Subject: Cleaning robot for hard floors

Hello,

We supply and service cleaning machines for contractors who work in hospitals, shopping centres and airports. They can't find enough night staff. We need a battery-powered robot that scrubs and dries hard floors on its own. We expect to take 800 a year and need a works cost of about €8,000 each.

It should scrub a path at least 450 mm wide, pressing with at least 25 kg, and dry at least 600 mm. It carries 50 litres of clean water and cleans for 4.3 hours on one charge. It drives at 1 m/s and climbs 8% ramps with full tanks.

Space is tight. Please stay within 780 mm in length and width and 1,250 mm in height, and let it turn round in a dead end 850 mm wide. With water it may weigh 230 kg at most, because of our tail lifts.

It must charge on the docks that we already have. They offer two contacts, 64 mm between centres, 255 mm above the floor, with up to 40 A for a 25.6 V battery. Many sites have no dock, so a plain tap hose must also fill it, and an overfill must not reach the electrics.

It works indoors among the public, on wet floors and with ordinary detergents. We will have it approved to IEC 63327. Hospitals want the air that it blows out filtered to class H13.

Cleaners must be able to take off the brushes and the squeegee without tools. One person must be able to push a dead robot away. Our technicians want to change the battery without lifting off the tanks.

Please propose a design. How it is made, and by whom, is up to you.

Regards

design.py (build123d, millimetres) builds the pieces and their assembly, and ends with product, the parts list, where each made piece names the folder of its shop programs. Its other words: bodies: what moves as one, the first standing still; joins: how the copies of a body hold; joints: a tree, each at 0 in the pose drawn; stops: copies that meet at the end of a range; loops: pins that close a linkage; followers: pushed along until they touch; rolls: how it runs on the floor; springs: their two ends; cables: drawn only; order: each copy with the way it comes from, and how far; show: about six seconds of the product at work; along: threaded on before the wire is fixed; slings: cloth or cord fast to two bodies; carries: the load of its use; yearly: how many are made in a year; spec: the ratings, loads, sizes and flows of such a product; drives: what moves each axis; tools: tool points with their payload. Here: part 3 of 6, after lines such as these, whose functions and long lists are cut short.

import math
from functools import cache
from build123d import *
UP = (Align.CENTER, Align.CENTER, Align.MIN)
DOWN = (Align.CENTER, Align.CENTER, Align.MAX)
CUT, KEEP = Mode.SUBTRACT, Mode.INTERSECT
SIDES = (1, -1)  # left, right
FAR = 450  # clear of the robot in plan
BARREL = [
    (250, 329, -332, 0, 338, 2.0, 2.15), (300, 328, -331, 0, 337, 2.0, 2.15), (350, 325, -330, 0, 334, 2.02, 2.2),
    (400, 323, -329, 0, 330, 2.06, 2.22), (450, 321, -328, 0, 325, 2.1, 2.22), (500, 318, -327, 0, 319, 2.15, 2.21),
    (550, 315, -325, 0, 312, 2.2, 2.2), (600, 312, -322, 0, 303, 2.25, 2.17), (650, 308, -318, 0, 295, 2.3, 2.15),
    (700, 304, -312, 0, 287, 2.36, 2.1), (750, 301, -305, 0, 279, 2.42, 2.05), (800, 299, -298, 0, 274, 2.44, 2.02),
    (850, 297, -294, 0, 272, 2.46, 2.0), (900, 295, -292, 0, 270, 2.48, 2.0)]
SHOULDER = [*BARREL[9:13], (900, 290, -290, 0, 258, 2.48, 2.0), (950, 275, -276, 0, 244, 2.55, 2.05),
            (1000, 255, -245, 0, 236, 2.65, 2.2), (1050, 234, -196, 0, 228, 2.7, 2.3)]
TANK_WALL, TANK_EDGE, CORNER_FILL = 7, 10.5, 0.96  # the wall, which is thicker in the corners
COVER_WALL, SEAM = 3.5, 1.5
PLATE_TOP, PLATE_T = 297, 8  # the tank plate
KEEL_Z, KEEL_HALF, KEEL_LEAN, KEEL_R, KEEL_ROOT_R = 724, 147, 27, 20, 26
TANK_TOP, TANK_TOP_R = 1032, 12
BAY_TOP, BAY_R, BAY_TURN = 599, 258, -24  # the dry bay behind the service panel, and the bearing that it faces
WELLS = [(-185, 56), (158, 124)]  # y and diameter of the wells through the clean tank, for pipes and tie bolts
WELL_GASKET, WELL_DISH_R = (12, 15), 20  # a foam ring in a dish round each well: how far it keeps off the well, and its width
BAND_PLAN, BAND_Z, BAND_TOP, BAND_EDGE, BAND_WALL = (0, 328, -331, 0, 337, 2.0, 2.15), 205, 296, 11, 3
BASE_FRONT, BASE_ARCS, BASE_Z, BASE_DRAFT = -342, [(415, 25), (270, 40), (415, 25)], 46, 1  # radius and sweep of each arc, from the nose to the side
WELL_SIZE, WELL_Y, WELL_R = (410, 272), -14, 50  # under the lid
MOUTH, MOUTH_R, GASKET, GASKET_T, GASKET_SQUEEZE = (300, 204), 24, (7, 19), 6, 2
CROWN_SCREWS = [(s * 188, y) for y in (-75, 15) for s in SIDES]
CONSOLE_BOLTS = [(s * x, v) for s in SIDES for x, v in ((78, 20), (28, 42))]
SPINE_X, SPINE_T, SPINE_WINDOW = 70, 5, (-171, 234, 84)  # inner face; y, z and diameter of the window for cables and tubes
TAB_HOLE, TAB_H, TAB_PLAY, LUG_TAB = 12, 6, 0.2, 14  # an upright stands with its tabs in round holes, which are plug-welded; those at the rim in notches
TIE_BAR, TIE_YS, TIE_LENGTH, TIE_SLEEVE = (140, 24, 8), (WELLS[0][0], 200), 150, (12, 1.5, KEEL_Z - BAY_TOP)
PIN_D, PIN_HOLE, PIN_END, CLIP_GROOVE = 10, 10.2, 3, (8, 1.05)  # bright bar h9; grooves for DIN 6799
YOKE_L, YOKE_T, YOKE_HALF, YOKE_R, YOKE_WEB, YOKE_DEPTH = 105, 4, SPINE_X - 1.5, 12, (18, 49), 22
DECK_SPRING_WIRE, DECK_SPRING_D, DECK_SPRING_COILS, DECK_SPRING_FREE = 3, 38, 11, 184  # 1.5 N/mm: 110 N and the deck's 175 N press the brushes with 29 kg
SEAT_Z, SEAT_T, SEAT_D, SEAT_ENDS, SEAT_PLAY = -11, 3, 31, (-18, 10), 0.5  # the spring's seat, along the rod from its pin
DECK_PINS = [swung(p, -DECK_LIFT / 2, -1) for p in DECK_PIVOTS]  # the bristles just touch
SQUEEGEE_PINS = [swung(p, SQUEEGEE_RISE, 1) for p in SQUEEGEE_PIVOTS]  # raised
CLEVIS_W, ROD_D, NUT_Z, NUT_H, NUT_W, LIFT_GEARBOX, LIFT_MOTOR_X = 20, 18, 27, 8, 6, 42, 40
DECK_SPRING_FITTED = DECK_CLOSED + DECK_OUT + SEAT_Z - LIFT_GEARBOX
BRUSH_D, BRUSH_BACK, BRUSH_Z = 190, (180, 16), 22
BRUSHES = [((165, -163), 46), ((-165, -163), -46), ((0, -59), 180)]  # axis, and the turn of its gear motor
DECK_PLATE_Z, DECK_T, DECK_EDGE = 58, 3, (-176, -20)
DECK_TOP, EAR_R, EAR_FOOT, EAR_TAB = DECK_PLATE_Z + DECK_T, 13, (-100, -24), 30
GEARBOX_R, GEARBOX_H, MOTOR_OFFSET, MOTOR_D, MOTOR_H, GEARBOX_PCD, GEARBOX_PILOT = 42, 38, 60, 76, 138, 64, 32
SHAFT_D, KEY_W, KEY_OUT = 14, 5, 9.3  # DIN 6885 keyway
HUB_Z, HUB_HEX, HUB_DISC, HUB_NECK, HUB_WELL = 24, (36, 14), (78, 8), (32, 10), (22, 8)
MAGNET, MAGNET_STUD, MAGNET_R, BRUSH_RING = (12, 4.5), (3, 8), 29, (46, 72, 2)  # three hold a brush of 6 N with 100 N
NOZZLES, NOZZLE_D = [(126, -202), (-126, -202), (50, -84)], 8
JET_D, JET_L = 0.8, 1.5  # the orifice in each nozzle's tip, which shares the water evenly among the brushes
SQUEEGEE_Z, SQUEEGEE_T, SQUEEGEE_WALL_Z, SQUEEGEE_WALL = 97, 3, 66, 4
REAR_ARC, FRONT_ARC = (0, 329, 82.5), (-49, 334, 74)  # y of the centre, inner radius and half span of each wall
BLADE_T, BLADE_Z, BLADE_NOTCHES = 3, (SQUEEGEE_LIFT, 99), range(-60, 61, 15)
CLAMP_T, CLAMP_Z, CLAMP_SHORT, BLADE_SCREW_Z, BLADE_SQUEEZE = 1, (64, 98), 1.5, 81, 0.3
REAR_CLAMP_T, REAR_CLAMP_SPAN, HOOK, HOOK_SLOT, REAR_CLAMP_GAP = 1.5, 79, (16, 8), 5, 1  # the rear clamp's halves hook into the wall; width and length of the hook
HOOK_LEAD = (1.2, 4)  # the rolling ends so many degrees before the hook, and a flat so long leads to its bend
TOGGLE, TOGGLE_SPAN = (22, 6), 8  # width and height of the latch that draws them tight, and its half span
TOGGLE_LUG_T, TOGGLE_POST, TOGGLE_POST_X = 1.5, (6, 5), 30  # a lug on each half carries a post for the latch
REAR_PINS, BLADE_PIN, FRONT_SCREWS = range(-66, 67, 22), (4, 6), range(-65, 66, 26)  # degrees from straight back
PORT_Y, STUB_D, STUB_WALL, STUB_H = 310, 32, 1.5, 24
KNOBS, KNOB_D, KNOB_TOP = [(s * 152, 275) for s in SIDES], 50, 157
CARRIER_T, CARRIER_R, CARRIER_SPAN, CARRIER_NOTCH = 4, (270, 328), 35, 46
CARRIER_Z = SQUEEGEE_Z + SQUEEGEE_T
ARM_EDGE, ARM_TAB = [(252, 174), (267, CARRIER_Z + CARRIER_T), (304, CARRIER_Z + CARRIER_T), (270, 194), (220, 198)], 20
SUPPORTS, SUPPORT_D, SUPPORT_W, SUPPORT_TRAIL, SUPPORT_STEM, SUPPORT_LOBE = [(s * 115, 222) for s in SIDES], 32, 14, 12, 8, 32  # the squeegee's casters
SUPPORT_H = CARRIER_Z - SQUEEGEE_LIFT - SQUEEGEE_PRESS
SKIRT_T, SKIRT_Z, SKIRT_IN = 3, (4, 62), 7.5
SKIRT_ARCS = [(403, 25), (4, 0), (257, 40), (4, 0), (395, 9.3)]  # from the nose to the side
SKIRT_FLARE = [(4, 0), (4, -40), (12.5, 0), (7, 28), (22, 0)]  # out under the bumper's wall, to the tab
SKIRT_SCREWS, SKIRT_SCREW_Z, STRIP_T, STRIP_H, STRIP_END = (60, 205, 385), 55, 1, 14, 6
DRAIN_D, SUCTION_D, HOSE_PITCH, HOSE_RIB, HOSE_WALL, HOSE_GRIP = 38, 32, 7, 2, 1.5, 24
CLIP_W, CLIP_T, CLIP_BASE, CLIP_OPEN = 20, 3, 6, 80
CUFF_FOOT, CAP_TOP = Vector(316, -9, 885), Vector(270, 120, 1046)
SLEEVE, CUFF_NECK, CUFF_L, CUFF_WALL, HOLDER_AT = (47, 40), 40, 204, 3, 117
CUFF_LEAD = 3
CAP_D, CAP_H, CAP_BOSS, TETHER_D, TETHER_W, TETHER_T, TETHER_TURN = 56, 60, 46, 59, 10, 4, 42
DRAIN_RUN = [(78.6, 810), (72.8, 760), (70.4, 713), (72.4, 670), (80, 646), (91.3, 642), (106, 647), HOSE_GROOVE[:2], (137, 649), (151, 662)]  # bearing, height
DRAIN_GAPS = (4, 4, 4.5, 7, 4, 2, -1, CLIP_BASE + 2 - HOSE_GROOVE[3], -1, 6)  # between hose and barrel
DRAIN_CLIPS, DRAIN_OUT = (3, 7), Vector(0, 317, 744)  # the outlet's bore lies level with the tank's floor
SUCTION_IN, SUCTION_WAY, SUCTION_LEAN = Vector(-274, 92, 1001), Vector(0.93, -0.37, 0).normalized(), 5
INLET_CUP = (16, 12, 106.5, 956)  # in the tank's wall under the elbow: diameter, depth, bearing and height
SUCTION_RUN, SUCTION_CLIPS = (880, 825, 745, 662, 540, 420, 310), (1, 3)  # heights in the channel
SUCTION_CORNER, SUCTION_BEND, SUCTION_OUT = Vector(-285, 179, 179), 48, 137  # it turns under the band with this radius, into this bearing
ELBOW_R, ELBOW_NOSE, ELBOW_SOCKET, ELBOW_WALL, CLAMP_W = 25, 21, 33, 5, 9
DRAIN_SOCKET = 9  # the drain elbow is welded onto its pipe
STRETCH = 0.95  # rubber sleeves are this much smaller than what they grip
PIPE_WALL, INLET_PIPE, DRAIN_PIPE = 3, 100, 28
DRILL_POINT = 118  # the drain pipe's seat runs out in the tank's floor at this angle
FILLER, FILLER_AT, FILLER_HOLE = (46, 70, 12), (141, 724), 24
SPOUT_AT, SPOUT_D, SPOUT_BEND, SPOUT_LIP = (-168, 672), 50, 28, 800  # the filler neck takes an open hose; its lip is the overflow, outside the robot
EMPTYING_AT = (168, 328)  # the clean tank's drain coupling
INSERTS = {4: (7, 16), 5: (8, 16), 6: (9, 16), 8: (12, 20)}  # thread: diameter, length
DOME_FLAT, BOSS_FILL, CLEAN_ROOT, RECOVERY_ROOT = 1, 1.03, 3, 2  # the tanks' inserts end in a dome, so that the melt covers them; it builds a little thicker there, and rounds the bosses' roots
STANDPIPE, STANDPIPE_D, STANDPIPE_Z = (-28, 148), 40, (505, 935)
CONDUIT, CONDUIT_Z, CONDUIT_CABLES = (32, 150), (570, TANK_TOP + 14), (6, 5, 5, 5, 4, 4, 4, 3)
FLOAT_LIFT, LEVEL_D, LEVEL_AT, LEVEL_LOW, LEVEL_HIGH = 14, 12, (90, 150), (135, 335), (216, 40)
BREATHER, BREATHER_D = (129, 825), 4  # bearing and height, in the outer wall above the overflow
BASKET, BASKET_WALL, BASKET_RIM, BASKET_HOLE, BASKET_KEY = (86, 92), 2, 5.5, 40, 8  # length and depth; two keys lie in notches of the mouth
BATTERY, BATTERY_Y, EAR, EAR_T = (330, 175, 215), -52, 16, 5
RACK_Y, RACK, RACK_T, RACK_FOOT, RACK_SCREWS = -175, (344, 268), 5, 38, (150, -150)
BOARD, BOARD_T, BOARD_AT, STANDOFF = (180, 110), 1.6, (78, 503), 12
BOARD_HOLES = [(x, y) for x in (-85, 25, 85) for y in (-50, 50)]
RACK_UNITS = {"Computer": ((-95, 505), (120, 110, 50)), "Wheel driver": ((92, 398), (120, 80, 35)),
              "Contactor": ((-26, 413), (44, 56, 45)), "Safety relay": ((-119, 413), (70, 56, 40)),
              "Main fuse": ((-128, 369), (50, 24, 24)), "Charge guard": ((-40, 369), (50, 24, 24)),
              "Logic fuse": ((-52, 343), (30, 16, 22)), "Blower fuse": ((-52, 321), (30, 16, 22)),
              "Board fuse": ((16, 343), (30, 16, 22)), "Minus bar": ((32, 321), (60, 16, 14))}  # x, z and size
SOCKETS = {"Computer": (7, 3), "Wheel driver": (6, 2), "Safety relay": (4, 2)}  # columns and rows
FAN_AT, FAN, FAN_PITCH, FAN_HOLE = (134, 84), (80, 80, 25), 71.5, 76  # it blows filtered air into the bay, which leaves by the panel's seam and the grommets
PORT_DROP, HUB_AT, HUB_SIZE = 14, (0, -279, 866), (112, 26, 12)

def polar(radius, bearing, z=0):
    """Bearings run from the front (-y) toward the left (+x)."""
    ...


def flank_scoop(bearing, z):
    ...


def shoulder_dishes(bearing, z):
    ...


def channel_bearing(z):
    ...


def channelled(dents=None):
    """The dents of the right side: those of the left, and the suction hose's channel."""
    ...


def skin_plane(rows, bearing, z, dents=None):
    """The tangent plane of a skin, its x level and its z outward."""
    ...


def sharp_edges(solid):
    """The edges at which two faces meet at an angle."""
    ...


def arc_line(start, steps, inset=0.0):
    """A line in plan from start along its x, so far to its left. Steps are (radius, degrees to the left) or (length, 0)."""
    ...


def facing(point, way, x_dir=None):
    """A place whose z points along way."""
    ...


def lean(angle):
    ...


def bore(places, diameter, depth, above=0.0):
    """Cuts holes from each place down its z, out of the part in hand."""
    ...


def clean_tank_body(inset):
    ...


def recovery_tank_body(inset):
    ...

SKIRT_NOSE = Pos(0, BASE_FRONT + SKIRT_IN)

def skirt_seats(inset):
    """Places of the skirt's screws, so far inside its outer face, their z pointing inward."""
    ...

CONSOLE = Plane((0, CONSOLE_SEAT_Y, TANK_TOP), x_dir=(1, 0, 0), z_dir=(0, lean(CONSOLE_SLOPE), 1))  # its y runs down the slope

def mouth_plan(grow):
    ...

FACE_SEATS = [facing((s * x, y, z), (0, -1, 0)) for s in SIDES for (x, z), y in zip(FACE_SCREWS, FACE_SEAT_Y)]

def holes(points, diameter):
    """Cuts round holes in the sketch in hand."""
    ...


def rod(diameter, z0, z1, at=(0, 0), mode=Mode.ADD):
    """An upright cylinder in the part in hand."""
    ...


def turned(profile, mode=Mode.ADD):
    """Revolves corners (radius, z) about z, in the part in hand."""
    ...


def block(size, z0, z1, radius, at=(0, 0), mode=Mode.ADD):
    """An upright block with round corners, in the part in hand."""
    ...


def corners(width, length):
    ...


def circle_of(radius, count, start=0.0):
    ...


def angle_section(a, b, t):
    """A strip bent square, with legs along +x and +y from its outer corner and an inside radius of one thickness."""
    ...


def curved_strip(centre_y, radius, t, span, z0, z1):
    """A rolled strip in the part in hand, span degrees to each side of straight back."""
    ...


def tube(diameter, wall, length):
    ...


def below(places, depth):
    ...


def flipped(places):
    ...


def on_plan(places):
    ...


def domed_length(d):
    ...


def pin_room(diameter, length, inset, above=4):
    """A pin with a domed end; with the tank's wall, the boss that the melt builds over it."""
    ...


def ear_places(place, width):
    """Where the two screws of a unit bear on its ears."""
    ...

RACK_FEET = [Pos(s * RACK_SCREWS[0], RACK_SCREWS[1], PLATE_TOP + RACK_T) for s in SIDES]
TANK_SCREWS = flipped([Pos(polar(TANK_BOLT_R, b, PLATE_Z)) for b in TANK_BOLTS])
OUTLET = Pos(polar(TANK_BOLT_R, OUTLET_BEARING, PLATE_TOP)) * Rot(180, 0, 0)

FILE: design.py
def actuator_case(closed, stroke):
    """Its rear eye lies on the x axis, and its rod runs out along z."""
    with BuildPart() as case:
        with BuildSketch(Plane.XY.offset(12)):
            with Locations((LIFT_MOTOR_X / 2, 0)):
                SlotCenterToCenter(LIFT_MOTOR_X, 38)
        extrude(amount=LIFT_GEARBOX - 12)
        with BuildSketch(Plane.YZ):
            with Locations((0, 5)):
                SlotCenterToCenter(10, 22, rotation=90)
        extrude(amount=CLEVIS_W / 2, both=True)
        Cylinder(PIN_HOLE / 2, CLEVIS_W, rotation=(0, 90, 0), mode=CUT)
        rod(28, LIFT_GEARBOX, closed - 22)
        rod(34, LIFT_GEARBOX, 98, (LIFT_MOTOR_X, 0))
        block((ROD_D + 4.1, NUT_W + 0.1), NUT_Z, NUT_Z + NUT_H + stroke, 0.5, mode=CUT)
        rod(ROD_D + 0.1, NUT_Z - 6, closed, mode=CUT)
    return case.part


def make_actuator_nut():
    """The lead nut, drawn run in; it runs in two grooves of the case."""
    with BuildPart() as nut:
        block((ROD_D + 4, NUT_W), NUT_Z, NUT_Z + NUT_H, 0.5)
    return nut.part


def actuator_rod(closed, free):
    """Drawn run in. It hangs on the nut by the end of a slot, in which it rides up freely."""
    with BuildPart() as ram:
        rod(ROD_D, NUT_Z - 5, closed + 10)
        chamfer(ram.edges().sort_by(Axis.Z)[-1], 2)
        block((2 * ROD_D, NUT_W + 0.1), NUT_Z, NUT_Z + NUT_H + free, 0.5, mode=CUT)
        with Locations((0, 0, closed)):
            Cylinder(PIN_HOLE / 2, 2 * ROD_D, rotation=(0, 90, 0), mode=CUT)
    return ram.part

def make_deck_spring():
    return tube(DECK_SPRING_D, DECK_SPRING_WIRE, DECK_SPRING_FITTED)


def make_spring_seat():
    """It sits on the rod's end; the link pin goes through both."""
    with BuildPart() as seat:
        rod(SEAT_D, *SEAT_ENDS)
        rod(DECK_SPRING_D, SEAT_Z, SEAT_Z + SEAT_T)
        rod(ROD_D + SEAT_PLAY, *SEAT_ENDS, mode=CUT)
        Cylinder(PIN_HOLE / 2, 2 * SEAT_D, rotation=(0, 90, 0), mode=CUT)
    return seat.part


# ---------------------------------------------------------------- brush deck
GEARMOTORS = [Pos(*at, DECK_TOP) * Rot(0, 0, turn) for at, turn in BRUSHES]
GEARBOX_BOLTS = circle_of(GEARBOX_PCD / 2, 4, 45)
GEARBOX_SCREWS = flipped([g * Pos(*p, -DECK_T) for g in GEARMOTORS for p in GEARBOX_BOLTS])
HUB_TOP = HUB_HEX[1] + HUB_DISC[1] + HUB_NECK[1]
SHAFT_END = HUB_Z + HUB_WELL[1] + 0.5 - DECK_TOP


def foot_tab(foot, z, length, t):
    """The tab under the foot of the ear or arm in hand, for a plate t thick."""
    with Locations((sum(foot) / 2, z)):
        Rectangle(length, t - 0.5, align=(Align.CENTER, Align.MAX))


def tab_slots(foot, length):
    with Locations(*[(s * (SPINE_X + SPINE_T / 2), sum(foot) / 2) for s in SIDES]):
        Rectangle(SPINE_T + TAB_PLAY, length + TAB_PLAY, mode=CUT)


def make_deck_plate():
    with BuildPart() as deck:
        with BuildSketch(Plane.XY.offset(DECK_PLATE_Z)):
            with Locations(*[at for at, _ in BRUSHES]):
                Circle(BRUSH_BACK[0] / 2)
            (x, y), _ = BRUSHES[0]
            Polygon((-x, DECK_EDGE[0]), (x, DECK_EDGE[0]), (x, y + 80), (SPINE_X + 14, DECK_EDGE[1]), (-SPINE_X - 14, DECK_EDGE[1]), (-x, y + 80), align=None)
            Rectangle(FAR, FAR, align=(Align.CENTER, Align.MIN), mode=CUT)
            holes([at for at, _ in BRUSHES], GEARBOX_PILOT + 0.3)
            holes(on_plan(GEARBOX_SCREWS), 6.6)
            holes(NOZZLES, NOZZLE_D + 0.4)
            tab_slots(EAR_FOOT, EAR_TAB)
        extrude(amount=DECK_T)
    return deck.part


def make_deck_ear():
    with BuildPart() as ear:
        with BuildSketch(Plane.YZ) as outline:
            (y0, z0), (y1, z1) = DECK_PINS
            Polygon((EAR_FOOT[0], DECK_TOP), (EAR_FOOT[1], DECK_TOP), (y0 + EAR_R, z0 + 6), (y1 + EAR_R - 3, z1 + EAR_R), (y1 - EAR_R + 1, z1 + EAR_R), align=None)
            fillet([v for v in outline.vertices() if v.Y > DECK_TOP + 1], 10)
            foot_tab(EAR_FOOT, DECK_TOP, EAR_TAB, DECK_T)
            holes(DECK_PINS, PIN_HOLE)
        extrude(amount=SPINE_T, dir=(1, 0, 0))
    return ear.part


def make_gearmotor():
    with BuildPart() as case:
        with BuildSketch():
            with Locations((0, MOTOR_OFFSET / 2)):
                SlotCenterToCenter(MOTOR_OFFSET, 2 * GEARBOX_R, rotation=90)
        extrude(amount=GEARBOX_H)
        fillet(case.edges().group_by(Axis.Z)[-1], 6)
        rod(MOTOR_D, GEARBOX_H - 8, MOTOR_H - 6, (0, MOTOR_OFFSET))
        rod(MOTOR_D - 12, MOTOR_H - 6, MOTOR_H, (0, MOTOR_OFFSET))
        rod(GEARBOX_PILOT, -DECK_T, 0)
        rod(SHAFT_D + 4.1, -DECK_T, 20, mode=CUT)
        rod(SHAFT_D + 12.1, 9.95, 20.05, mode=CUT)
        for at in GEARBOX_BOLTS:
            rod(6, 0, 12, at, CUT)
    return case.part


def make_gearmotor_shaft():
    """The output shaft, with its parallel key."""
    shoulder = HUB_Z + HUB_TOP - DECK_TOP
    with BuildPart() as shaft:
        turned([(3, SHAFT_END), (SHAFT_D / 2 - 0.6, SHAFT_END), (SHAFT_D / 2 - 0.01, SHAFT_END + 0.6), (SHAFT_D / 2 - 0.01, shoulder), (SHAFT_D / 2 + 2, shoulder), (SHAFT_D / 2 + 2, 10),
                (SHAFT_D / 2 + 6, 10), (SHAFT_D / 2 + 6, 20), (0, 20), (0, SHAFT_END + 16), (3, SHAFT_END + 16)])
        with BuildSketch(Plane.YZ.offset(KEY_OUT - 0.3)):
            with Locations((0, (SHAFT_END + shoulder) / 2)):
                SlotOverall(20, KEY_W - 0.02, rotation=90)
        extrude(amount=-4)
    return shaft.part


def make_brush_hub():
    disc, neck = HUB_HEX[1], HUB_HEX[1] + HUB_DISC[1]
    with BuildPart() as hub:
        with BuildSketch():
            RegularPolygon(HUB_HEX[0] / 2, 6, major_radius=False)
            fillet(vertices(), 3)
        extrude(amount=disc)
        turned([(0, disc), (HUB_DISC[0] / 2, disc), (HUB_DISC[0] / 2, neck - 1), (HUB_DISC[0] / 2 - 1, neck), (HUB_NECK[0] / 2, neck),
                (HUB_NECK[0] / 2, HUB_TOP - 1), (HUB_NECK[0] / 2 - 1, HUB_TOP), (0, HUB_TOP)])
        rod(SHAFT_D, 0, HUB_TOP, mode=CUT)
        rod(HUB_WELL[0], 0, HUB_WELL[1], mode=CUT)
        Box(KEY_OUT, KEY_W, HUB_TOP, align=(Align.MIN, Align.CENTER, Align.MIN), mode=CUT)
        for at in circle_of(MAGNET_R, 3):
            rod(MAGNET[0] + 0.3, disc, disc + MAGNET[1], at, CUT)
            rod(MAGNET_STUD[0] + 0.4, disc, neck, at, CUT)
    return hub.part


def make_brush():
    """Disc brush with a hexagon socket, a seat for the magnets' steel ring and a water trough."""
    top = BRUSH_Z + BRUSH_BACK[1]
    with BuildPart() as brush:
        turned([(0, BRUSH_Z), (BRUSH_BACK[0] / 2, BRUSH_Z), (BRUSH_BACK[0] / 2, top - 6), (BRUSH_BACK[0] / 2 - 8, top), (66, top), (63, top - 9), (47, top - 9), (44, top), (0, top)])
        with BuildSketch(Plane.XY.offset(BRUSH_Z)):
            RegularPolygon(HUB_HEX[0] / 2 + 0.2, 6, major_radius=False)
            with Locations(*circle_of(55, 6)):
                Circle(4)
        extrude(amount=BRUSH_BACK[1], mode=CUT)
        add(Pos(0, 0, top - BRUSH_RING[2]) * make_brush_ring(), mode=CUT)
        for r, splay in ((88, BRUSH_D / 2 - 88), (74, 3)):
            turned([(r - 9, BRUSH_Z), (r - 10 + splay, 0), (r + splay, 0), (r, BRUSH_Z)])
        with PolarLocations(BRUSH_D / 2 - 12, 24):
            Box(44, 3, BRUSH_Z, align=UP, mode=CUT)
    return brush.part


def make_brush_ring():
    """It is moulded into the brush's back, which grips its stepped rim."""
    inner, outer, t = BRUSH_RING
    with BuildPart() as steel:
        rod(outer, 0, t)
        rod(outer + 4, 0, t / 2)
        rod(inner, 0, t, mode=CUT)
    return steel.part


def make_nozzle():
    tip = -DECK_T - 8
    with BuildPart() as nozzle:
        turned([(JET_D / 2, tip), (NOZZLE_D / 2 - 1, tip), (NOZZLE_D / 2, -DECK_T - 4), (NOZZLE_D / 2, 0), (6, 0), (6, 14), (2, 14), (2, tip + JET_L), (JET_D / 2, tip + JET_L)])
    return nozzle.part


# ---------------------------------------------------------------- squeegee
def arc_seats(arc, radius, angles, way):
    """Places of the blades' screws and pins, their z pointing outward (1) or inward (-1)."""
    return [facing(polar(radius, 180 + a, BLADE_SCREW_Z) + Vector(0, arc[0]), polar(way, 180 + a)) for a in angles]


REAR_CLAMP_R = REAR_ARC[1] + SQUEEGEE_WALL + BLADE_T - BLADE_SQUEEZE
REAR_SEATS = arc_seats(REAR_ARC, REAR_CLAMP_R, REAR_PINS, 1)
HOOK_SEATS = [Plane(polar(REAR_CLAMP_R, 180 + s * REAR_CLAMP_SPAN, BLADE_SCREW_Z), x_dir=(0, 0, 1), z_dir=polar(1, 180 + s * REAR_CLAMP_SPAN)).location for s in SIDES]
ARM_FOOT = (ARM_EDGE[1][0], ARM_EDGE[2][0])
FRONT_SEATS = arc_seats(FRONT_ARC, FRONT_ARC[1] - BLADE_T - CLAMP_T, FRONT_SCREWS, -1)


def make_squeegee_plate():
    with BuildPart() as plate:
        with BuildSketch(Plane.XY.offset(SQUEEGEE_Z)):
            Circle(REAR_ARC[1] + SQUEEGEE_WALL)
            holes([(0, FRONT_ARC[0])], 2 * FRONT_ARC[1])
            with Locations((0, polar(REAR_ARC[1], 180 - REAR_ARC[2]).Y)):
                Rectangle(2 * FAR, FAR, align=(Align.CENTER, Align.MIN), mode=KEEP)
            holes([(0, PORT_Y)], STUB_D - 2 * STUB_WALL)
            holes(KNOBS, 6)
        extrude(amount=SQUEEGEE_T)
    return plate.part


def squeegee_strip(arc, out, t, heights, seats, d, short=0.0, hooks=()):
    """A strip so far outside the inner face of one of the squeegee's walls."""
    with BuildPart() as strip:
        curved_strip(arc[0], arc[1] + out, t, arc[2] - short, *heights)
        bore(seats, d, 10, above=1)
        for hook in hooks:
            with Locations(hook):
                Box(HOOK[0] + 1, HOOK_SLOT, 24, mode=CUT)
    return strip.part


def make_rear_wall():
    return squeegee_strip(REAR_ARC, 0, SQUEEGEE_WALL, (SQUEEGEE_WALL_Z, SQUEEGEE_Z), REAR_SEATS, BLADE_PIN[0], hooks=HOOK_SEATS)


def make_front_wall():
    return squeegee_strip(FRONT_ARC, 0, SQUEEGEE_WALL, (SQUEEGEE_WALL_Z, SQUEEGEE_Z), FRONT_SEATS, 4)


def make_rear_blade():
    return squeegee_strip(REAR_ARC, SQUEEGEE_WALL, BLADE_T, BLADE_Z, REAR_SEATS, BLADE_PIN[0] + 0.5, -1, HOOK_SEATS)


def make_front_blade():
    with BuildPart() as blade:
        add(squeegee_strip(FRONT_ARC, -BLADE_T, BLADE_T, BLADE_Z, FRONT_SEATS, 5))
        with Locations(*[Pos(polar(FRONT_ARC[1], 180 + a, BLADE_Z[0]) + Vector(0, FRONT_ARC[0])) * Rot(0, 0, a) for a in BLADE_NOTCHES]):
            Box(4, 20, 9, align=UP, mode=CUT)
    return blade.part


CLAMP_HALVES = [Location(), Pos(0, 0, sum(CLAMP_Z)) * Rot(0, 180, 0)]


def make_rear_clamp():
    """The left half of the band; turned over, it is the right one. Its hook points along x, and so leans into the pull."""
    r, t = REAR_CLAMP_R, REAR_CLAMP_T
    start = Pos(polar(r, 180 - REAR_CLAMP_GAP)) * Rot(0, 0, -REAR_CLAMP_GAP)
    steps = [(r, REAR_CLAMP_GAP + HOOK_LEAD[0] - REAR_CLAMP_SPAN), (HOOK_LEAD[1], 0), (t, REAR_CLAMP_SPAN - HOOK_LEAD[0] - 180), (HOOK[1], 0)]
    with BuildPart() as band:
        with BuildSketch(Plane.XY.offset(CLAMP_Z[0])):
            with BuildLine():
                inner, outer = [arc_line(start, steps, out) for out in (0, t)]
                add([inner, outer])
                Line(inner @ 0, outer @ 0)
                Line(inner @ 1, outer @ 1)
            make_face()
        extrude(amount=CLAMP_Z[1] - CLAMP_Z[0], dir=(0, 0, 1))
        shoulder = arc_line(start, steps[:1]) @ 1
        for s in SIDES:
            with Locations(Pos(shoulder.X, shoulder.Y, BLADE_SCREW_Z + s * (HOOK[0] / 2 + 10)) * Rot(0, 0, HOOK_LEAD[0] - REAR_CLAMP_SPAN) * Pos(2, 0)):
                Box(20, 40, 20, align=(Align.MIN, Align.CENTER, Align.CENTER), mode=CUT)
    return band.part


def toggle_post(side, mode=Mode.ADD):
    """A post of the draw latch, or the eye for it, in the part in hand."""
    y = math.sqrt((REAR_CLAMP_R + REAR_CLAMP_T + TOGGLE_LUG_T / 2)**2 - TOGGLE_POST_X**2)
    with Locations(Pos(side * TOGGLE_POST_X, y, BLADE_SCREW_Z) * Rot(-90, 0, 0)):
        Cylinder(TOGGLE_POST[0] / 2, TOGGLE_POST[1] * (2 if mode == CUT else 1), align=UP, mode=mode)


def make_toggle_lug():
    """Base or keeper of the draw latch: it is welded to its half of the band on the bench."""
    with BuildPart() as lug:
        curved_strip(0, REAR_CLAMP_R + REAR_CLAMP_T, TOGGLE_LUG_T, TOGGLE_SPAN, BLADE_SCREW_Z - TOGGLE[0] / 2, BLADE_SCREW_Z + TOGGLE[0] / 2)
        split(bisect_by=Plane.YZ.offset(polar(REAR_CLAMP_R, 2 * REAR_CLAMP_GAP).X))
        toggle_post(1)
    return lug.part


def make_toggle():
    """The latch's lever and loop, shut over both posts"""
    width, height = TOGGLE
    with BuildPart() as latch:
        curved_strip(0, REAR_CLAMP_R + REAR_CLAMP_T + TOGGLE_LUG_T, height - TOGGLE_LUG_T, TOGGLE_SPAN - 1, BLADE_SCREW_Z - width / 3, BLADE_SCREW_Z + width / 3)
        for s in SIDES:
            toggle_post(s, CUT)
    return latch.part


def make_blade_pin():
    with BuildPart() as pin:
        rod(BLADE_PIN[0], 0, BLADE_PIN[1])
        chamfer(pin.edges().filter_by(GeomType.CIRCLE), 0.4)
    return pin.part


def make_front_clamp():
    return squeegee_strip(FRONT_ARC, -BLADE_T - CLAMP_T, CLAMP_T, CLAMP_Z, FRONT_SEATS, 4.5, CLAMP_SHORT)


def make_port_stub():
    return tube(STUB_D, STUB_WALL, STUB_H)


def make_carrier_plate():
    with BuildPart() as plate:
        with BuildSketch(Plane.XY.offset(CARRIER_Z)) as plan:
            Circle(CARRIER_R[1])
            Circle(CARRIER_R[0], mode=CUT)
            Polygon((0, 0), tuple(polar(FAR, 180 - CARRIER_SPAN))[:2], tuple(polar(FAR, 180 + CARRIER_SPAN))[:2], align=None, mode=KEEP)
            fillet(plan.vertices().filter_by(lambda v: abs(v.X) > 100), 10)
            for x, y in SUPPORTS:
                with Locations((x, y + 20)):
                    SlotCenterToCenter(40, SUPPORT_LOBE, rotation=90)
            holes(SUPPORTS, SUPPORT_STEM + 0.4)
            tab_slots(ARM_FOOT, ARM_TAB)
            for (x, y), width in [((0, PORT_Y), CARRIER_NOTCH), *[(at, 7) for at in KNOBS]]:
                with Locations((x, y + 30)):
                    SlotCenterToCenter(60, width, rotation=90, mode=CUT)
        extrude(amount=CARRIER_T)
    return plate.part


def make_carrier_arm():
    (y0, z0), (y1, z1) = SQUEEGEE_PINS
    with BuildPart() as arm:
        with BuildSketch(Plane.YZ) as outline:
            Polygon((y0 - 9, z0 - YOKE_R), *ARM_EDGE, (y1 + 8, z1 + YOKE_R), (y1 - 16, z1 + YOKE_R), align=None)
            fillet([v for v in outline.vertices() if v.Y > CARRIER_Z + CARRIER_T + 1], 10)
            foot_tab(ARM_FOOT, CARRIER_Z + CARRIER_T, ARM_TAB, CARRIER_T)
            holes(SQUEEGEE_PINS, PIN_HOLE)
        extrude(amount=SPINE_T, dir=(1, 0, 0))
    return arm.part


def make_support_stem():
    """The fixed part of a squeegee caster; like the others it is drawn from the wheel's foot."""
    with BuildPart() as stem:
        turned([(0, SUPPORT_H - 14), (7, SUPPORT_H - 14), (7, SUPPORT_H - 12), (4, SUPPORT_H - 12), (4, SUPPORT_H - 4), (11, SUPPORT_H - 4), (11, SUPPORT_H),
                (SUPPORT_STEM / 2, SUPPORT_H), (SUPPORT_STEM / 2, SUPPORT_H + 11), (0, SUPPORT_H + 11)])
    return stem.part


def make_support_fork():
    axle, half = (SUPPORT_TRAIL, SUPPORT_D / 2), SUPPORT_W / 2 + 0.3
    with BuildPart() as fork:
        with BuildSketch(Plane.YZ) as cheek:
            Polygon((-8, SUPPORT_H - 8), (axle[0] - 6, axle[1] - 6), (axle[0] + 6, axle[1] - 6), (axle[0] + 6, axle[1] + 6), (8, SUPPORT_H - 8), align=None)
            fillet(cheek.vertices().group_by(Axis.Y)[0], 4)
        extrude(amount=half + 2, both=True)
        Box(2 * half, FAR, SUPPORT_H - 11.9, align=UP, mode=CUT)
        rod(26, SUPPORT_H - 11.9, SUPPORT_H - 4.1)
        rod(8.1, SUPPORT_D, SUPPORT_H, mode=CUT)
        with Locations((0, *axle)):
            Cylinder(2.5, 2 * half + 6, rotation=(0, 90, 0))
    return fork.part


def make_support_wheel():
    with BuildPart() as wheel:
        Cylinder(SUPPORT_D / 2, SUPPORT_W)
        fillet(wheel.edges().filter_by(GeomType.CIRCLE), 3)
        Cylinder(2.55, SUPPORT_W, mode=CUT)
    return wheel.part


def make_knob():
    top = KNOB_TOP - CARRIER_Z - CARRIER_T
    with BuildPart() as knob:
        turned([(3, 0), (10, 0), (8, top - 20), (14, top - 14), (KNOB_D / 2, top - 12), (KNOB_D / 2, top - 6), (KNOB_D / 2 - 7, top - 1.5), (0, top), (0, 18), (3, 18)])
        for at in circle_of(KNOB_D / 2 + 5, 5):
            rod(20, top - 16, top, at, CUT)
    return knob.part


# ---------------------------------------------------------------- skirt
def skirt_plan(steps, inset, t):
    with BuildSketch() as plan:
        with BuildLine():
            outer, inner = [arc_line(SKIRT_NOSE, steps, i) for i in (inset, inset + t)]
            add([outer, inner])
            Line(outer @ 1, inner @ 1)
            mirror(about=Plane.YZ)
        make_face()
    return plan.sketch


def make_skirt():
    steps = [*SKIRT_ARCS, *SKIRT_FLARE]
    with BuildPart() as skirt:
        extrude(Plane.XY.offset(SKIRT_Z[0]) * skirt_plan(steps[:-1], 0, SKIRT_T), amount=BASE_Z - 1 - SKIRT_Z[0], dir=(0, 0, 1))
        extrude(Plane.XY.offset(SKIRT_Z[0]) * skirt_plan(SKIRT_ARCS, 0, SKIRT_T), amount=SKIRT_Z[1] - SKIRT_Z[0], dir=(0, 0, 1))
        flare = arc_line(SKIRT_NOSE, steps[:-1])
        with BuildSketch(Plane(flare @ 1, x_dir=flare % 1, z_dir=(flare % 1).cross(Vector(0, 0, 1)))) as tab:
            with Locations((0, SKIRT_Z[0])):
                Rectangle(steps[-1][0], SKIRT_Z[1] - SKIRT_Z[0], align=Align.MIN)
            fillet(tab.vertices().group_by(Axis.Y)[-1], 4)
        mirror(extrude(amount=-SKIRT_T), about=Plane.YZ)
        bore(skirt_seats(0), 3.4, 1, above=SKIRT_T + 1)
    return skirt.part


def make_skirt_strip():
    plan = skirt_plan([*SKIRT_ARCS[:-1], (SKIRT_ARCS[-1][0], STRIP_END)], SKIRT_T, STRIP_T)
    with BuildPart() as strip:
        extrude(Plane.XY.offset(SKIRT_SCREW_Z) * plan, amount=STRIP_H / 2, both=True)
        bore(skirt_seats(0), 3.4, 0, above=SKIRT_T + STRIP_T + 1)
    return strip.part

# ---------------------------------------------------------------- hoses and their fittings
def barrel_wall(bearing, z):
    return skin_plane(BARREL, bearing, z, flank_scoop if bearing > 0 else channelled(flank_scoop))


def off_barrel(bearing, z, gap):
    wall = barrel_wall(bearing, z)
    return wall.origin + wall.z_dir * gap


def elbow_at(corner, inward, hose_way):
    """The place of an elbow whose nose points inward and whose socket takes a hose from hose_way."""
    return Plane(corner, x_dir=inward, z_dir=-Vector(hose_way)).location


def elbow(hose_d):
    """Its nose grips a pipe along +x, and its socket a hose along -z."""
    with BuildPart() as fitting:
        with BuildSketch(Plane.XY.offset(-ELBOW_R)):
            Circle(STUB_D / 2 + ELBOW_WALL)
            Circle(STUB_D / 2 - PIPE_WALL, mode=CUT)
        revolve(axis=Axis((ELBOW_R, 0, -ELBOW_R), (0, 1, 0)), revolution_arc=90)
        with BuildSketch(Plane.YZ.offset(ELBOW_R)):
            Circle(STUB_D / 2 + ELBOW_WALL)
            Circle(STRETCH * STUB_D / 2, mode=CUT)
        extrude(amount=ELBOW_NOSE)
        mouth = -ELBOW_R - ELBOW_SOCKET
        turned([(STUB_D / 2 - PIPE_WALL, -ELBOW_R), (hose_d / 2 + 6, -ELBOW_R), (hose_d / 2 + 7.5, -ELBOW_R - 1.5), (hose_d / 2 + 7.5, mouth + 1), (hose_d / 2 + 6.5, mouth),
                (hose_d / 2 + 1, mouth), (STRETCH * hose_d / 2, mouth + 2), (STRETCH * hose_d / 2, mouth + HOSE_GRIP), (STUB_D / 2 - PIPE_WALL, mouth + HOSE_GRIP)])
    return fitting.part


def make_drain_elbow():
    """Rigid: its socket takes the pipe along +x, and its barbed tail the hose along -z."""
    bore_r, tail_r, mouth = STUB_D / 2 - PIPE_WALL, DRAIN_D / 2 - HOSE_RIB - HOSE_WALL, -ELBOW_R - ELBOW_SOCKET
    with BuildPart() as fitting:
        with BuildSketch(Plane.XY.offset(-ELBOW_R)):
            Circle(STUB_D / 2 + PIPE_WALL)
            Circle(bore_r, mode=CUT)
        revolve(axis=Axis((ELBOW_R, 0, -ELBOW_R), (0, 1, 0)), revolution_arc=90)
        with BuildSketch(Plane.YZ.offset(ELBOW_R)):
            Circle(STUB_D / 2 + PIPE_WALL)
            Circle(STUB_D / 2, mode=CUT)
        extrude(amount=DRAIN_SOCKET)
        turned([(bore_r, -ELBOW_R), (STUB_D / 2 + PIPE_WALL, -ELBOW_R), (STUB_D / 2 + PIPE_WALL, mouth + HOSE_GRIP), (tail_r, mouth + HOSE_GRIP),
                (tail_r, mouth + 6), (tail_r + 0.4, mouth + 6), (tail_r - 1, mouth), (bore_r, mouth)])
    return fitting.part


def in_socket(place):
    """Where a hose ends in an elbow, and where it leaves it."""
    return [(place * Pos(0, 0, z - ELBOW_R - ELBOW_SOCKET)).position for z in (HOSE_GRIP, 0)]


def hose_path(start, points, end):
    """Straight in its two sockets, and smooth between them."""
    run = Edge.make_spline([start[1], *points, end[1]], [start[1] - start[0], end[0] - end[1]])
    return Wire([Edge.make_line(*start), run, Edge.make_line(end[1], end[0])])


CUFF_WAY = (CAP_TOP - CUFF_FOOT).normalized()
CUFF = facing(CUFF_FOOT, CUFF_WAY, Vector(0, 0, 1).cross(CUFF_WAY))
CAP_Z = (CAP_TOP - CUFF_FOOT).length - TETHER_T  # the cap's shoulder under the tether's ring, along the cuff
DRAIN_ELBOW = elbow_at(DRAIN_OUT, (0, -1, 0), polar(1, 90, -1).normalized())
SUCTION_ELBOW = elbow_at(SUCTION_IN, SUCTION_WAY, Vector(0, 0, -1).rotate(Axis((0, 0, 0), SUCTION_WAY), SUCTION_LEAN))
PORT_ELBOW = elbow_at((0, PORT_Y, CARRIER_Z + STUB_H + ELBOW_R), (0, 0, -1), (-1, 0, 0))
DRAIN_POINTS = [off_barrel(b, z, DRAIN_D / 2 + gap) for (b, z), gap in zip(DRAIN_RUN, DRAIN_GAPS)]
SUCTION_POINTS = [off_barrel(-channel_bearing(z), z, SUCTION_D / 2 + CLIP_BASE + 3) for z in SUCTION_RUN]
DRAIN_PATH = hose_path([CUFF_FOOT + CUFF_WAY * HOSE_GRIP, CUFF_FOOT], DRAIN_POINTS, in_socket(DRAIN_ELBOW))
BEND_IN, BEND_OUT = SUCTION_CORNER + Vector(0, 0, SUCTION_BEND), SUCTION_CORNER + polar(SUCTION_BEND, SUCTION_OUT)
HOSE_END = BEND_OUT + polar(HOSE_PITCH, SUCTION_OUT)
HOSE_TOP = in_socket(SUCTION_ELBOW)
SUCTION_PATH = Wire([Edge.make_line(*HOSE_TOP), Edge.make_spline([HOSE_TOP[1], *SUCTION_POINTS, BEND_IN], [-Plane(SUCTION_ELBOW).z_dir, (0, 0, -1)], scale=False),
                     Edge.make_tangent_arc(BEND_IN, (0, 0, -1), BEND_OUT), Edge.make_line(BEND_OUT, HOSE_END)])


def clip_at(path, point, bearing, z):
    """The place of a hose clip: x along the hose, z away from the tank."""
    along, out = path.tangent_at(point), barrel_wall(bearing, z).z_dir
    return facing(point, out - along * out.dot(along), along)


DRAIN_CLIP_PLACES = [clip_at(DRAIN_PATH, DRAIN_POINTS[k], *DRAIN_RUN[k]) for k in DRAIN_CLIPS]
SUCTION_CLIP_PLACES = [clip_at(SUCTION_PATH, SUCTION_POINTS[k], -channel_bearing(SUCTION_RUN[k]), SUCTION_RUN[k]) for k in SUCTION_CLIPS]
HOLDER_OUT = skin_plane(SHOULDER, 103, 960, shoulder_dishes).z_dir
HOLDER = facing(CUFF_FOOT + CUFF_WAY * HOLDER_AT, HOLDER_OUT - CUFF_WAY * HOLDER_OUT.dot(CUFF_WAY), CUFF_WAY)
HOLDER_POST = (22, 8.25, 21)  # diameter, wall, length


def corrugated(path, diameter):
    count = 2 * round(path.length / HOSE_PITCH)
    side, planes = Vector(0, 1, 0), []
    for k in range(count + 1):
        way = path % (k / count)
        side = (side - way * side.dot(way)).normalized()
        planes.append(Plane(path @ (k / count), x_dir=side, z_dir=way))
    crests = [Wire.make_circle(diameter / 2 - HOSE_RIB * (k % 2), plane) for k, plane in enumerate(planes)]
    lining = [Wire.make_circle(diameter / 2 - HOSE_RIB - HOSE_WALL, plane) for plane in planes[::2]]
    rings = [*crests, *reversed(lining)]
    with BuildPart() as hose:
        add(Solid(Shell([Face.make_surface_from_curves(a.edge(), b.edge()) for a, b in zip(rings, [*rings[1:], rings[0]])])).fix())
    return hose.part


def make_drain_hose():
    return corrugated(DRAIN_PATH, DRAIN_D)


def make_suction_hose():
    return corrugated(SUCTION_PATH, SUCTION_D)


def hose_clip(diameter):
    """Spring clip, open toward +z, with its screw under the hose."""
    r = diameter / 2
    with BuildPart() as clip:
        with BuildSketch(Plane.YZ):
            Circle(r + CLIP_T)
            with Locations((0, -r - CLIP_BASE)):
                Rectangle(20, r, align=(Align.CENTER, Align.MIN))
            Circle(r, mode=CUT)
            Polygon((0, 0), (60 * lean(CLIP_OPEN / 2), 60), (-60 * lean(CLIP_OPEN / 2), 60), align=None, mode=CUT)
        extrude(amount=CLIP_W / 2, both=True)
        rod(10.5, -r - CLIP_BASE / 2, 0, mode=CUT)
        rod(5.5, -r - CLIP_BASE, 0, mode=CUT)
    return clip.part


def hose_clamp(diameter):
    """Worm-drive clamp, drawn tight; its worm stands at +y."""
    with BuildPart() as clamp:
        rod(diameter + 0.8, -CLAMP_W / 2, CLAMP_W / 2)
        with Locations((0, diameter / 2 + 3.6, 0)):
            Cylinder(4, 22, rotation=(0, 90, 0))
        rod(diameter - 0.6, -CLAMP_W, CLAMP_W, mode=CUT)
    return clamp.part


def make_holder_post():
    return tube(*HOLDER_POST)


def neck_r(z):
    """The cuff's neck tapers by half a degree."""
    return CUFF_NECK / 2 + (HOLDER_AT - z) * lean(0.5)


def make_cuff():
    """Behind its lead-in, the bore squeezes the hose's crests over their whole grip."""
    with BuildPart() as cuff:
        turned([(DRAIN_D / 2 + 0.3, 0), (SLEEVE[0] / 2, 0), (SLEEVE[0] / 2 - 0.5, SLEEVE[1] - 2), (neck_r(SLEEVE[1] + 2), SLEEVE[1] + 2), (neck_r(CUFF_L), CUFF_L),
                (neck_r(CUFF_L) - CUFF_WALL, CUFF_L), (neck_r(CUFF_LEAD) - CUFF_WALL, CUFF_LEAD)])
    return cuff.part


def make_cap():
    """An outer grip round a sleeve that seals on the cuff's taper."""
    foot, sleeve, top, roof = CAP_Z - CAP_H, CUFF_L - 24, CAP_Z + TETHER_T + 1, CUFF_L + 0.5
    with BuildPart() as cap:
        turned([(0, top), (CAP_BOSS / 2 - 0.1, top), (CAP_BOSS / 2 + 0.1, CAP_Z), (CAP_D / 2 - 0.6, CAP_Z), (CAP_D / 2, foot), (CAP_D / 2 - 2, foot), (CAP_D / 2 - 2.6, CAP_Z - 2.5),
                (neck_r(roof) + 2.6, CAP_Z - 2.5), (neck_r(roof) + 2.1, sleeve), (neck_r(sleeve) - 0.02, sleeve), (neck_r(top - 2.5) - 0.02, top - 2.5), (0, top - 2.5)])
    return cap.part


def make_tether():
    """Two rings and a strap, cut flat and curved at the strap's ends."""
    foot, top, reach = CAP_Z - CAP_H - TETHER_T, CAP_Z + TETHER_T, TETHER_D / 2 + 8
    with BuildPart() as tether:
        with BuildSketch(Plane.XZ):
            with Locations((reach, (foot + top) / 2)):
                RectangleRounded(4 * reach, top - foot, 2 * TETHER_T + 0.5, align=(Align.MAX, Align.CENTER))
                with Locations((-TETHER_T, 0)):
                    RectangleRounded(4 * reach, top - foot - 2 * TETHER_T, TETHER_T + 0.5, align=(Align.MAX, Align.CENTER), mode=CUT)
        extrude(amount=reach, both=True)
        with BuildSketch(Plane.XY.offset(foot)):
            Circle(TETHER_D / 2)
            SlotOverall(2 * reach + 20, TETHER_W)
            with Locations((-TETHER_D / 2 - 5, 0)):
                Rectangle(30, 30, align=(Align.MAX, Align.CENTER), mode=CUT)
        extrude(amount=top - foot, mode=KEEP)
        with BuildSketch(Plane.XY.offset(foot)):
            Rectangle(2 * reach, 2 * TETHER_W, align=(Align.MAX, Align.CENTER))
            Circle(TETHER_D / 2, mode=CUT)
        extrude(amount=TETHER_T, mode=CUT)
        rod(STRETCH * CUFF_NECK, foot, foot + TETHER_T, mode=CUT)
        rod(STRETCH * CAP_BOSS, CAP_Z, top, mode=CUT)
    return tether.part


# ---------------------------------------------------------------- tanks with their openings
FILLER_PLACE = skin_plane(BARREL, *FILLER_AT).location
LEVEL_PLACES = [facing(polar(BAY_R, *LEVEL_LOW), polar(-1, LEVEL_LOW[0])), Pos(*LEVEL_AT, TANK_TOP), Pos(*LEVEL_HIGH, BAY_TOP) * Rot(180, 0, 0)]
SPOUT_PLACE = facing(barrel_wall(*SPOUT_AT).origin, (0, 0, 1), polar(-1, SPOUT_AT[0]))  # its x points into the tank
EMPTYING_PLACE = barrel_wall(*EMPTYING_AT).location
BASKET_PLACE, BASKET_KEYS = Pos((BASKET[0] - MOUTH[0]) / 2, WELL_Y, TANK_TOP), [Pos(0, s * MOUTH[1] / 2) for s in SIDES]
HUB_PLACE = facing(HUB_AT, (0, -1, 0), (1, 0, 0))
HUB_SCREWS = ear_places(HUB_PLACE, HUB_SIZE[0])
TIE_WASHERS = flipped([Pos(0, y, BAY_TOP - TIE_BAR[2]) for y in TIE_YS])
CROWN_SEATS = [Pos(x, y, TANK_TOP + COVER_WALL) for x, y in CROWN_SCREWS]
CONSOLE_BOLT_SEATS = [CONSOLE.location * Pos(x, v, BAND_WALL) for x, v in CONSOLE_BOLTS]
CLIP_SCREWS = [*below(DRAIN_CLIP_PLACES, DRAIN_D / 2 + CLIP_BASE / 2), *below(SUCTION_CLIP_PLACES, SUCTION_D / 2 + CLIP_BASE / 2)]
HOLDER_SCREW = HOLDER * Pos(0, 0, -CUFF_NECK / 2 - CLIP_BASE / 2)
CLEAN_INSERTS = {5: below(CLIP_SCREWS, CLIP_BASE / 2), 8: below(TANK_SCREWS, PLATE_T)}

RECOVERY_INSERTS = {5: [*below(FACE_SEATS, 2.5), *below(HUB_SCREWS, EAR_T), *below([HOLDER_SCREW], CLIP_BASE / 2 + HOLDER_POST[2])],
                    6: [*below(CROWN_SEATS, COVER_WALL), *below(CONSOLE_BOLT_SEATS, BAND_WALL)],
                    8: below(TIE_WASHERS, KEEL_Z - BAY_TOP + TIE_BAR[2])}
INLET_PLACE = facing(SUCTION_IN + SUCTION_WAY * ELBOW_R, SUCTION_WAY)
DRAIN_PLACE = facing(DRAIN_OUT - Vector(0, ELBOW_R, 0), (0, -1, 0))
THROUGH = TANK_WALL + 4
# Openings of the tanks: a place outside the wall with its z pointing outward, the diameter, and the depth.
CLEAN_PORTS = [(OUTLET, 16, THROUGH), (FILLER_PLACE, FILLER_HOLE, THROUGH), (EMPTYING_PLACE, FILLER_HOLE, THROUGH), *[(p, LEVEL_D, THROUGH) for p in LEVEL_PLACES[::2]],
               (SPOUT_PLACE * Rot(0, -90, 0) * Pos(0, 0, 4), SPOUT_D, THROUGH + 8), *[(barrel_wall(s * BREATHER[0], BREATHER[1]).location, BREATHER_D, THROUGH) for s in SIDES]]
RECOVERY_PORTS = [*[(p, STUB_D, depth) for p, depth in zip(flipped([INLET_PLACE, DRAIN_PLACE]), (54, 30))],
                  *[(p, d, THROUGH) for p, d in zip(flipped([Pos(*at, KEEL_Z) for at in (STANDPIPE, CONDUIT)]), (STANDPIPE_D, STUB_D))],
                  (Pos(*CONDUIT, TANK_TOP), STUB_D, THROUGH), (LEVEL_PLACES[1], LEVEL_D, THROUGH), *[(BASKET_PLACE * key, BASKET_KEY, THROUGH) for key in BASKET_KEYS]]


def round_pins(body, pins, root, inset):
    """The inserts are screwed into the mould, so no hole goes through the wall. A pin is its place, diameter and length."""
    with BuildPart() as form:
        add(body(inset))
        add([place * pin_room(*size, inset * BOSS_FILL) for place, *size in pins], mode=CUT)
        if inset:
            fillet(sharp_edges(form.part), root)
    return form.part


def insert_pins(inserts):
    return [(place, INSERTS[d][0], domed_length(d)) for d, places in inserts.items() for place in places]


@cache
def clean_tank_form(inset):
    return round_pins(clean_tank_body, insert_pins(CLEAN_INSERTS), CLEAN_ROOT, inset)


@cache
def recovery_tank_form(inset):
    cup = skin_plane(SHOULDER, -INLET_CUP[2], INLET_CUP[3], channelled(shoulder_dishes)).location
    return round_pins(recovery_tank_body, [*insert_pins(RECOVERY_INSERTS), (cup, *INLET_CUP[:2])], RECOVERY_ROOT, inset)


def tank(body, mouth, inward, ports):
    """The wall between a tank's outer and inner body, joined round a mouth in a flat face, and drilled."""
    walls = list(Shell.extrude(mouth, inward * TANK_WALL).faces())
    for inset in (0, TANK_WALL):
        rim = mouth.moved(Pos(inward * inset))
        walls += [f.make_holes([rim]) if f.geom_type == GeomType.PLANE and f.is_inside(rim @ 0, 0.01) else f for f in body(inset).faces()]
    with BuildPart() as shell:
        add(Solid(Shell(walls)).fix())
        add([Solid.make_cylinder(d / 2, depth + 3, Plane(place).offset(-depth)) for place, d, depth in ports], mode=CUT)
    return shell.part


def make_clean_tank():
    return tank(clean_tank_form, Wire.make_circle(CLEAN_PORTS[0][1] / 2, Plane(OUTLET)), Vector(0, 0, 1), CLEAN_PORTS[1:])


def make_recovery_tank():
    drain, d, depth = RECOVERY_PORTS[1]
    with BuildPart() as shell:
        add(tank(recovery_tank_form, mouth_plan(0).wire().moved(Pos(0, 0, TANK_TOP)), Vector(0, 0, -1), RECOVERY_PORTS))
        with Locations(drain * Pos(0, 0, -depth)):
            Cone(0, d / 2, d / 2 / lean(DRILL_POINT / 2), align=DOWN, mode=CUT)
    return shell.part


def make_standpipe():
    return tube(STANDPIPE_D, PIPE_WALL, STANDPIPE_Z[1] - STANDPIPE_Z[0])


def make_conduit():
    return tube(STUB_D, PIPE_WALL, CONDUIT_Z[1] - CONDUIT_Z[0])


CONDUIT_WAYS = [(0, 0), *circle_of(9, len(CONDUIT_CABLES) - 1)]


def make_conduit_seal():
    """A cap on the conduit, slit to a hole for each cable."""
    with BuildPart() as seal:
        rod(STUB_D + 5, -8, 4)
        rod(STUB_D - 0.5, -8, 0, mode=CUT)
        for at, d in zip(CONDUIT_WAYS, CONDUIT_CABLES):
            rod(d, 0, 4, at, CUT)
    return seal.part


def well_gasket(well):
    return tube(well[1] + 2 * sum(WELL_GASKET), WELL_GASKET[1], GASKET_T)


def make_front_gasket():
    return well_gasket(WELLS[0])


def make_rear_gasket():
    return well_gasket(WELLS[1])


def make_inlet_pipe():
    return tube(STUB_D, PIPE_WALL, INLET_PIPE)


def make_drain_pipe():
    return tube(STUB_D, PIPE_WALL, DRAIN_PIPE)


def make_gasket():
    with BuildPart() as gasket:
        extrude(mouth_plan(GASKET[1] + 0.2), amount=GASKET_T)
        extrude(mouth_plan(GASKET[0]), amount=GASKET_T, mode=CUT)
    return gasket.part


BASKET_INLET = facing(SUCTION_IN + SUCTION_WAY * (-MOUTH[0] / 2 - SUCTION_IN.X) / SUCTION_WAY.X - BASKET_PLACE.position, (-1, 0, 0))
BASKET_SIZE = (BASKET[0] - 1, MOUTH[1] - 1)


def basket_form():
    with BuildPart() as form:
        with BuildSketch():
            RectangleRounded(*BASKET_SIZE, MOUTH_R)
        extrude(amount=-BASKET[1], taper=3)
    return form.part


@cache
def basket_blank():
    """1.25 litres; it hangs by its rim in the mouth of the recovery tank."""
    size = BASKET_SIZE
    with BuildPart() as basket:
        add(basket_form())
        with Locations(*BASKET_KEYS):
            Cone(BASKET_KEY / 2 - 0.7, BASKET_KEY / 2 - 0.4, TANK_WALL, align=DOWN)
        with BuildSketch():
            RectangleRounded(size[0] + 2 * BASKET_RIM, size[1] + 2 * BASKET_RIM, MOUTH_R + BASKET_RIM)
        extrude(amount=BASKET_WALL)
        with BuildSketch(Plane.XY.offset(BASKET_WALL)):
            RectangleRounded(size[0] - 2 * BASKET_WALL, size[1] - 2 * BASKET_WALL, MOUTH_R - BASKET_WALL)
        extrude(amount=-BASKET[1], taper=3, mode=CUT)
        with BuildSketch(Plane.XY.offset(-BASKET[1])):
            with GridLocations(30, 8, 2, 19):
                SlotOverall(24, 3)
        extrude(amount=BASKET_WALL + 0.5, mode=CUT)
    return basket.part


def make_basket():
    with BuildPart() as basket:
        add(basket_blank())
        bore([BASKET_INLET], BASKET_HOLE, 10, above=2)
    return basket.part


def make_float_cage():
    """It is clamped on the standpipe; the air enters under its hood."""
    r = STANDPIPE_D / 2
    with BuildPart() as cage:
        turned([(r, -22), (r + 4, -22), (r + 4, -12), (r + 12, -12), (r + 12, -9), (r + 3, -9), (r + 3, 58), (35, 58), (35, 21 + FLOAT_LIFT), (38, 21 + FLOAT_LIFT), (38, 61), (0, 61), (0, 58), (r - 3, 58), (r - 3, 0), (r, 0)])
        with Locations((0, 0, 49)):
            with PolarLocations(r, 4):
                Box(12, 20, 16, mode=CUT)
    return cage.part


def make_float():
    return tube(78, 78 / 2 - STANDPIPE_D / 2 - 3.3, 30)


def level_sensor(stem):
    with BuildPart() as sensor:
        turned([(0, -stem), (LEVEL_D / 2 - 2, -stem), (LEVEL_D / 2 - 2, -9), (LEVEL_D / 2, -7), (LEVEL_D / 2, 0.2), (10, 0.2), (10, 7), (4, 7), (4, 12), (0, 12)])
    return sensor.part


def make_filler():
    """The fill coupling, with its check valve; a wedge, so that its face stands upright."""
    with BuildPart() as filler:
        block(FILLER, 1, 2 * FILLER[2], 5)
        split(bisect_by=Plane((0, 0, FILLER[2]), z_dir=(0, -Plane(FILLER_PLACE).z_dir.Z, 1)), keep=Keep.BOTTOM)
        rod(FILLER_HOLE, -14, 2)
        rod(FILLER_HOLE - 7, -14, 2 * FILLER[2], mode=CUT)
        rod(FILLER_HOLE + 6, FILLER[2] - 5, 2 * FILLER[2], mode=CUT)
    return filler.part


def make_drain_coupling():
    """It opens when a hose is plugged in, and empties the tank in three minutes."""
    with BuildPart() as coupling:
        rod(FILLER_HOLE + 16, 1, 8)
        rod(FILLER_HOLE, -TANK_WALL - 1, 2)
        rod(FILLER_HOLE - 5, -TANK_WALL - 1, 8, mode=CUT)
    return coupling.part


def make_filler_neck():
    with BuildPart() as neck:
        with BuildSketch(Plane.YZ):
            Circle(SPOUT_D / 2)
            Circle(SPOUT_D / 2 - PIPE_WALL, mode=CUT)
        revolve(axis=Axis((0, 0, SPOUT_BEND), (0, 1, 0)), revolution_arc=90)
        add(Rot(0, 90, 0) * tube(SPOUT_D, PIPE_WALL, THROUGH + 3))
        add(Pos(-SPOUT_BEND, 0, SPOUT_BEND) * tube(SPOUT_D, PIPE_WALL, SPOUT_LIP - SPOUT_AT[1] - SPOUT_BEND))
    return neck.part


def make_filler_cap():
    """It lies loose on the neck, so that an overflow lifts it."""
    with BuildPart() as cap:
        rod(SPOUT_D + 6, -18, 3)
        rod(SPOUT_D + 1, -18, 0, mode=CUT)
    return cap.part


def make_outlet():
    """Elbow in the clean tank's floor; it hangs toward +z."""
    drop = PLATE_T + PORT_DROP
    with BuildPart() as outlet:
        turned([(0, drop + 5), (6, drop + 5), (6, 3), (11, 3), (11, 0), (8, 0), (8, -TANK_WALL), (0, -TANK_WALL)])
        with Locations((0, 0, drop)):
            Cylinder(4, 13, align=UP, rotation=(-90, 0, 0))
            Cylinder(2, 13, align=UP, rotation=(-90, 0, 0), mode=CUT)
        rod(6, -TANK_WALL, drop + 2, mode=CUT)
    return outlet.part

# ---------------------------------------------------------------- bay
RACK_FACE = Plane((0, RACK_Y - RACK_T, 0), x_dir=(1, 0, 0), z_dir=(0, -1, 0)).location  # its x and y are the robot's x and z
RACK_PLACES = {name: RACK_FACE * Pos(at) for name, (at, _) in RACK_UNITS.items()}
UNIT_SCREWS = [p for name, (_, size) in RACK_UNITS.items() for p in ear_places(RACK_PLACES[name], size[0])]
STANDOFFS = [RACK_FACE * Pos(BOARD_AT) * Pos(*p, -RACK_T) for p in BOARD_HOLES]
BOARD_PLACE = RACK_FACE * Pos(*BOARD_AT, STANDOFF - RACK_T)


def make_rack():
    with BuildPart() as rack:
        extrude(Plane.YZ * Pos(RACK_Y - RACK_T, PLATE_TOP) * angle_section(RACK_FOOT, RACK[1], RACK_T), amount=RACK[0] / 2, both=True)
        fillet(rack.edges().filter_by(Axis.Y).group_by(Axis.Z)[-1], 12)
        bore(RACK_FEET, 5.5, RACK_T)
        bore(UNIT_SCREWS, 5, EAR_T + RACK_T)
        bore(flipped(STANDOFFS), 4.2, RACK_T)
    return rack.part


def make_power_board():
    with BuildPart() as board:
        with BuildSketch():
            Rectangle(*BOARD)
            holes(BOARD_HOLES, 3.2)
        extrude(amount=BOARD_T)
    return board.part


def ears(width, y=0.0, d=5.5):
    """The two mounting ears of the unit in hand."""
    with BuildSketch() as plan:
        for s in SIDES:
            with Locations((s * (width / 2 + 2), y)):
                SlotOverall(2 * EAR - 4, EAR)
        holes([(s * (width + EAR) / 2, y) for s in SIDES], d)
    extrude(plan.sketch, amount=EAR_T)


def terminals(points, z, d=8, height=8):
    for at in points:
        rod(d, z, z + height, at)


def socket_points(name):
    """Row by row from the bottom."""
    (width, length, _), (columns, rows) = RACK_UNITS[name][1], SOCKETS[name]
    return [((width - 4) * ((k + 0.5) / columns - 0.5), length * ((row + 0.5) / rows - 0.5)) for row in range(rows) for k in range(columns)]


def controller(name, fins=True):
    """A closed controller, its keyed sockets toward the service panel."""
    size = width, length, height = RACK_UNITS[name][1]
    with BuildPart() as unit:
        block(size, 0, height, 4)
        ears(width)
        if fins:
            with Locations((0, 0, height)):
                with GridLocations(9, 0, int(width / 9) - 1, 1):
                    Box(5, length, 7, align=DOWN, mode=CUT)
        with Locations(*[(x, y, height - 8) for x, y in socket_points(name)]):
            Box(13, 12, 12, align=UP)
    return unit.part


def make_computer():
    return controller("Computer")


def make_wheel_driver():
    return controller("Wheel driver")


def make_safety_relay():
    return controller("Safety relay", False)


MINUS_STUDS = [(x, 0) for x in range(-24, 25, 12)]


def make_minus_bar():
    size = RACK_UNITS["Minus bar"][1]
    with BuildPart() as bar:
        block(size, 0, size[2], 4)
        ears(size[0])
        terminals(MINUS_STUDS, size[2], 6)
    return bar.part


def make_contactor():
    size = RACK_UNITS["Contactor"][1]
    with BuildPart() as contactor:
        block(size, 0, size[2], 10)
        ears(size[0])
        terminals([(s * 11, 8) for s in SIDES], size[2])
        terminals([(x, -16) for x in (-11, 0, 11)], size[2], 4, 6)
    return contactor.part


def fuse_holder(name):
    size = RACK_UNITS[name][1]
    with BuildPart() as fuse:
        block(size, 0, size[2], 4)
        ears(size[0])
        terminals([(s * size[0] * 0.3, 0) for s in SIDES], size[2], size[1] / 3)
    return fuse.part


def make_fan():
    """Its frame, with the hub on four struts."""
    with BuildPart() as fan:
        block(FAN, 0, FAN[2], 4)
        rod(FAN_HOLE, 0, FAN[2], mode=CUT)
        rod(34, 0, FAN[2] - 2)
        for turn in (45, -45):
            Box(FAN_HOLE + 2, 4, 3, rotation=(0, 0, turn), align=UP)
        for at in corners(FAN_PITCH, FAN_PITCH):
            rod(4.5, 0, FAN[2], at, CUT)
    return fan.part
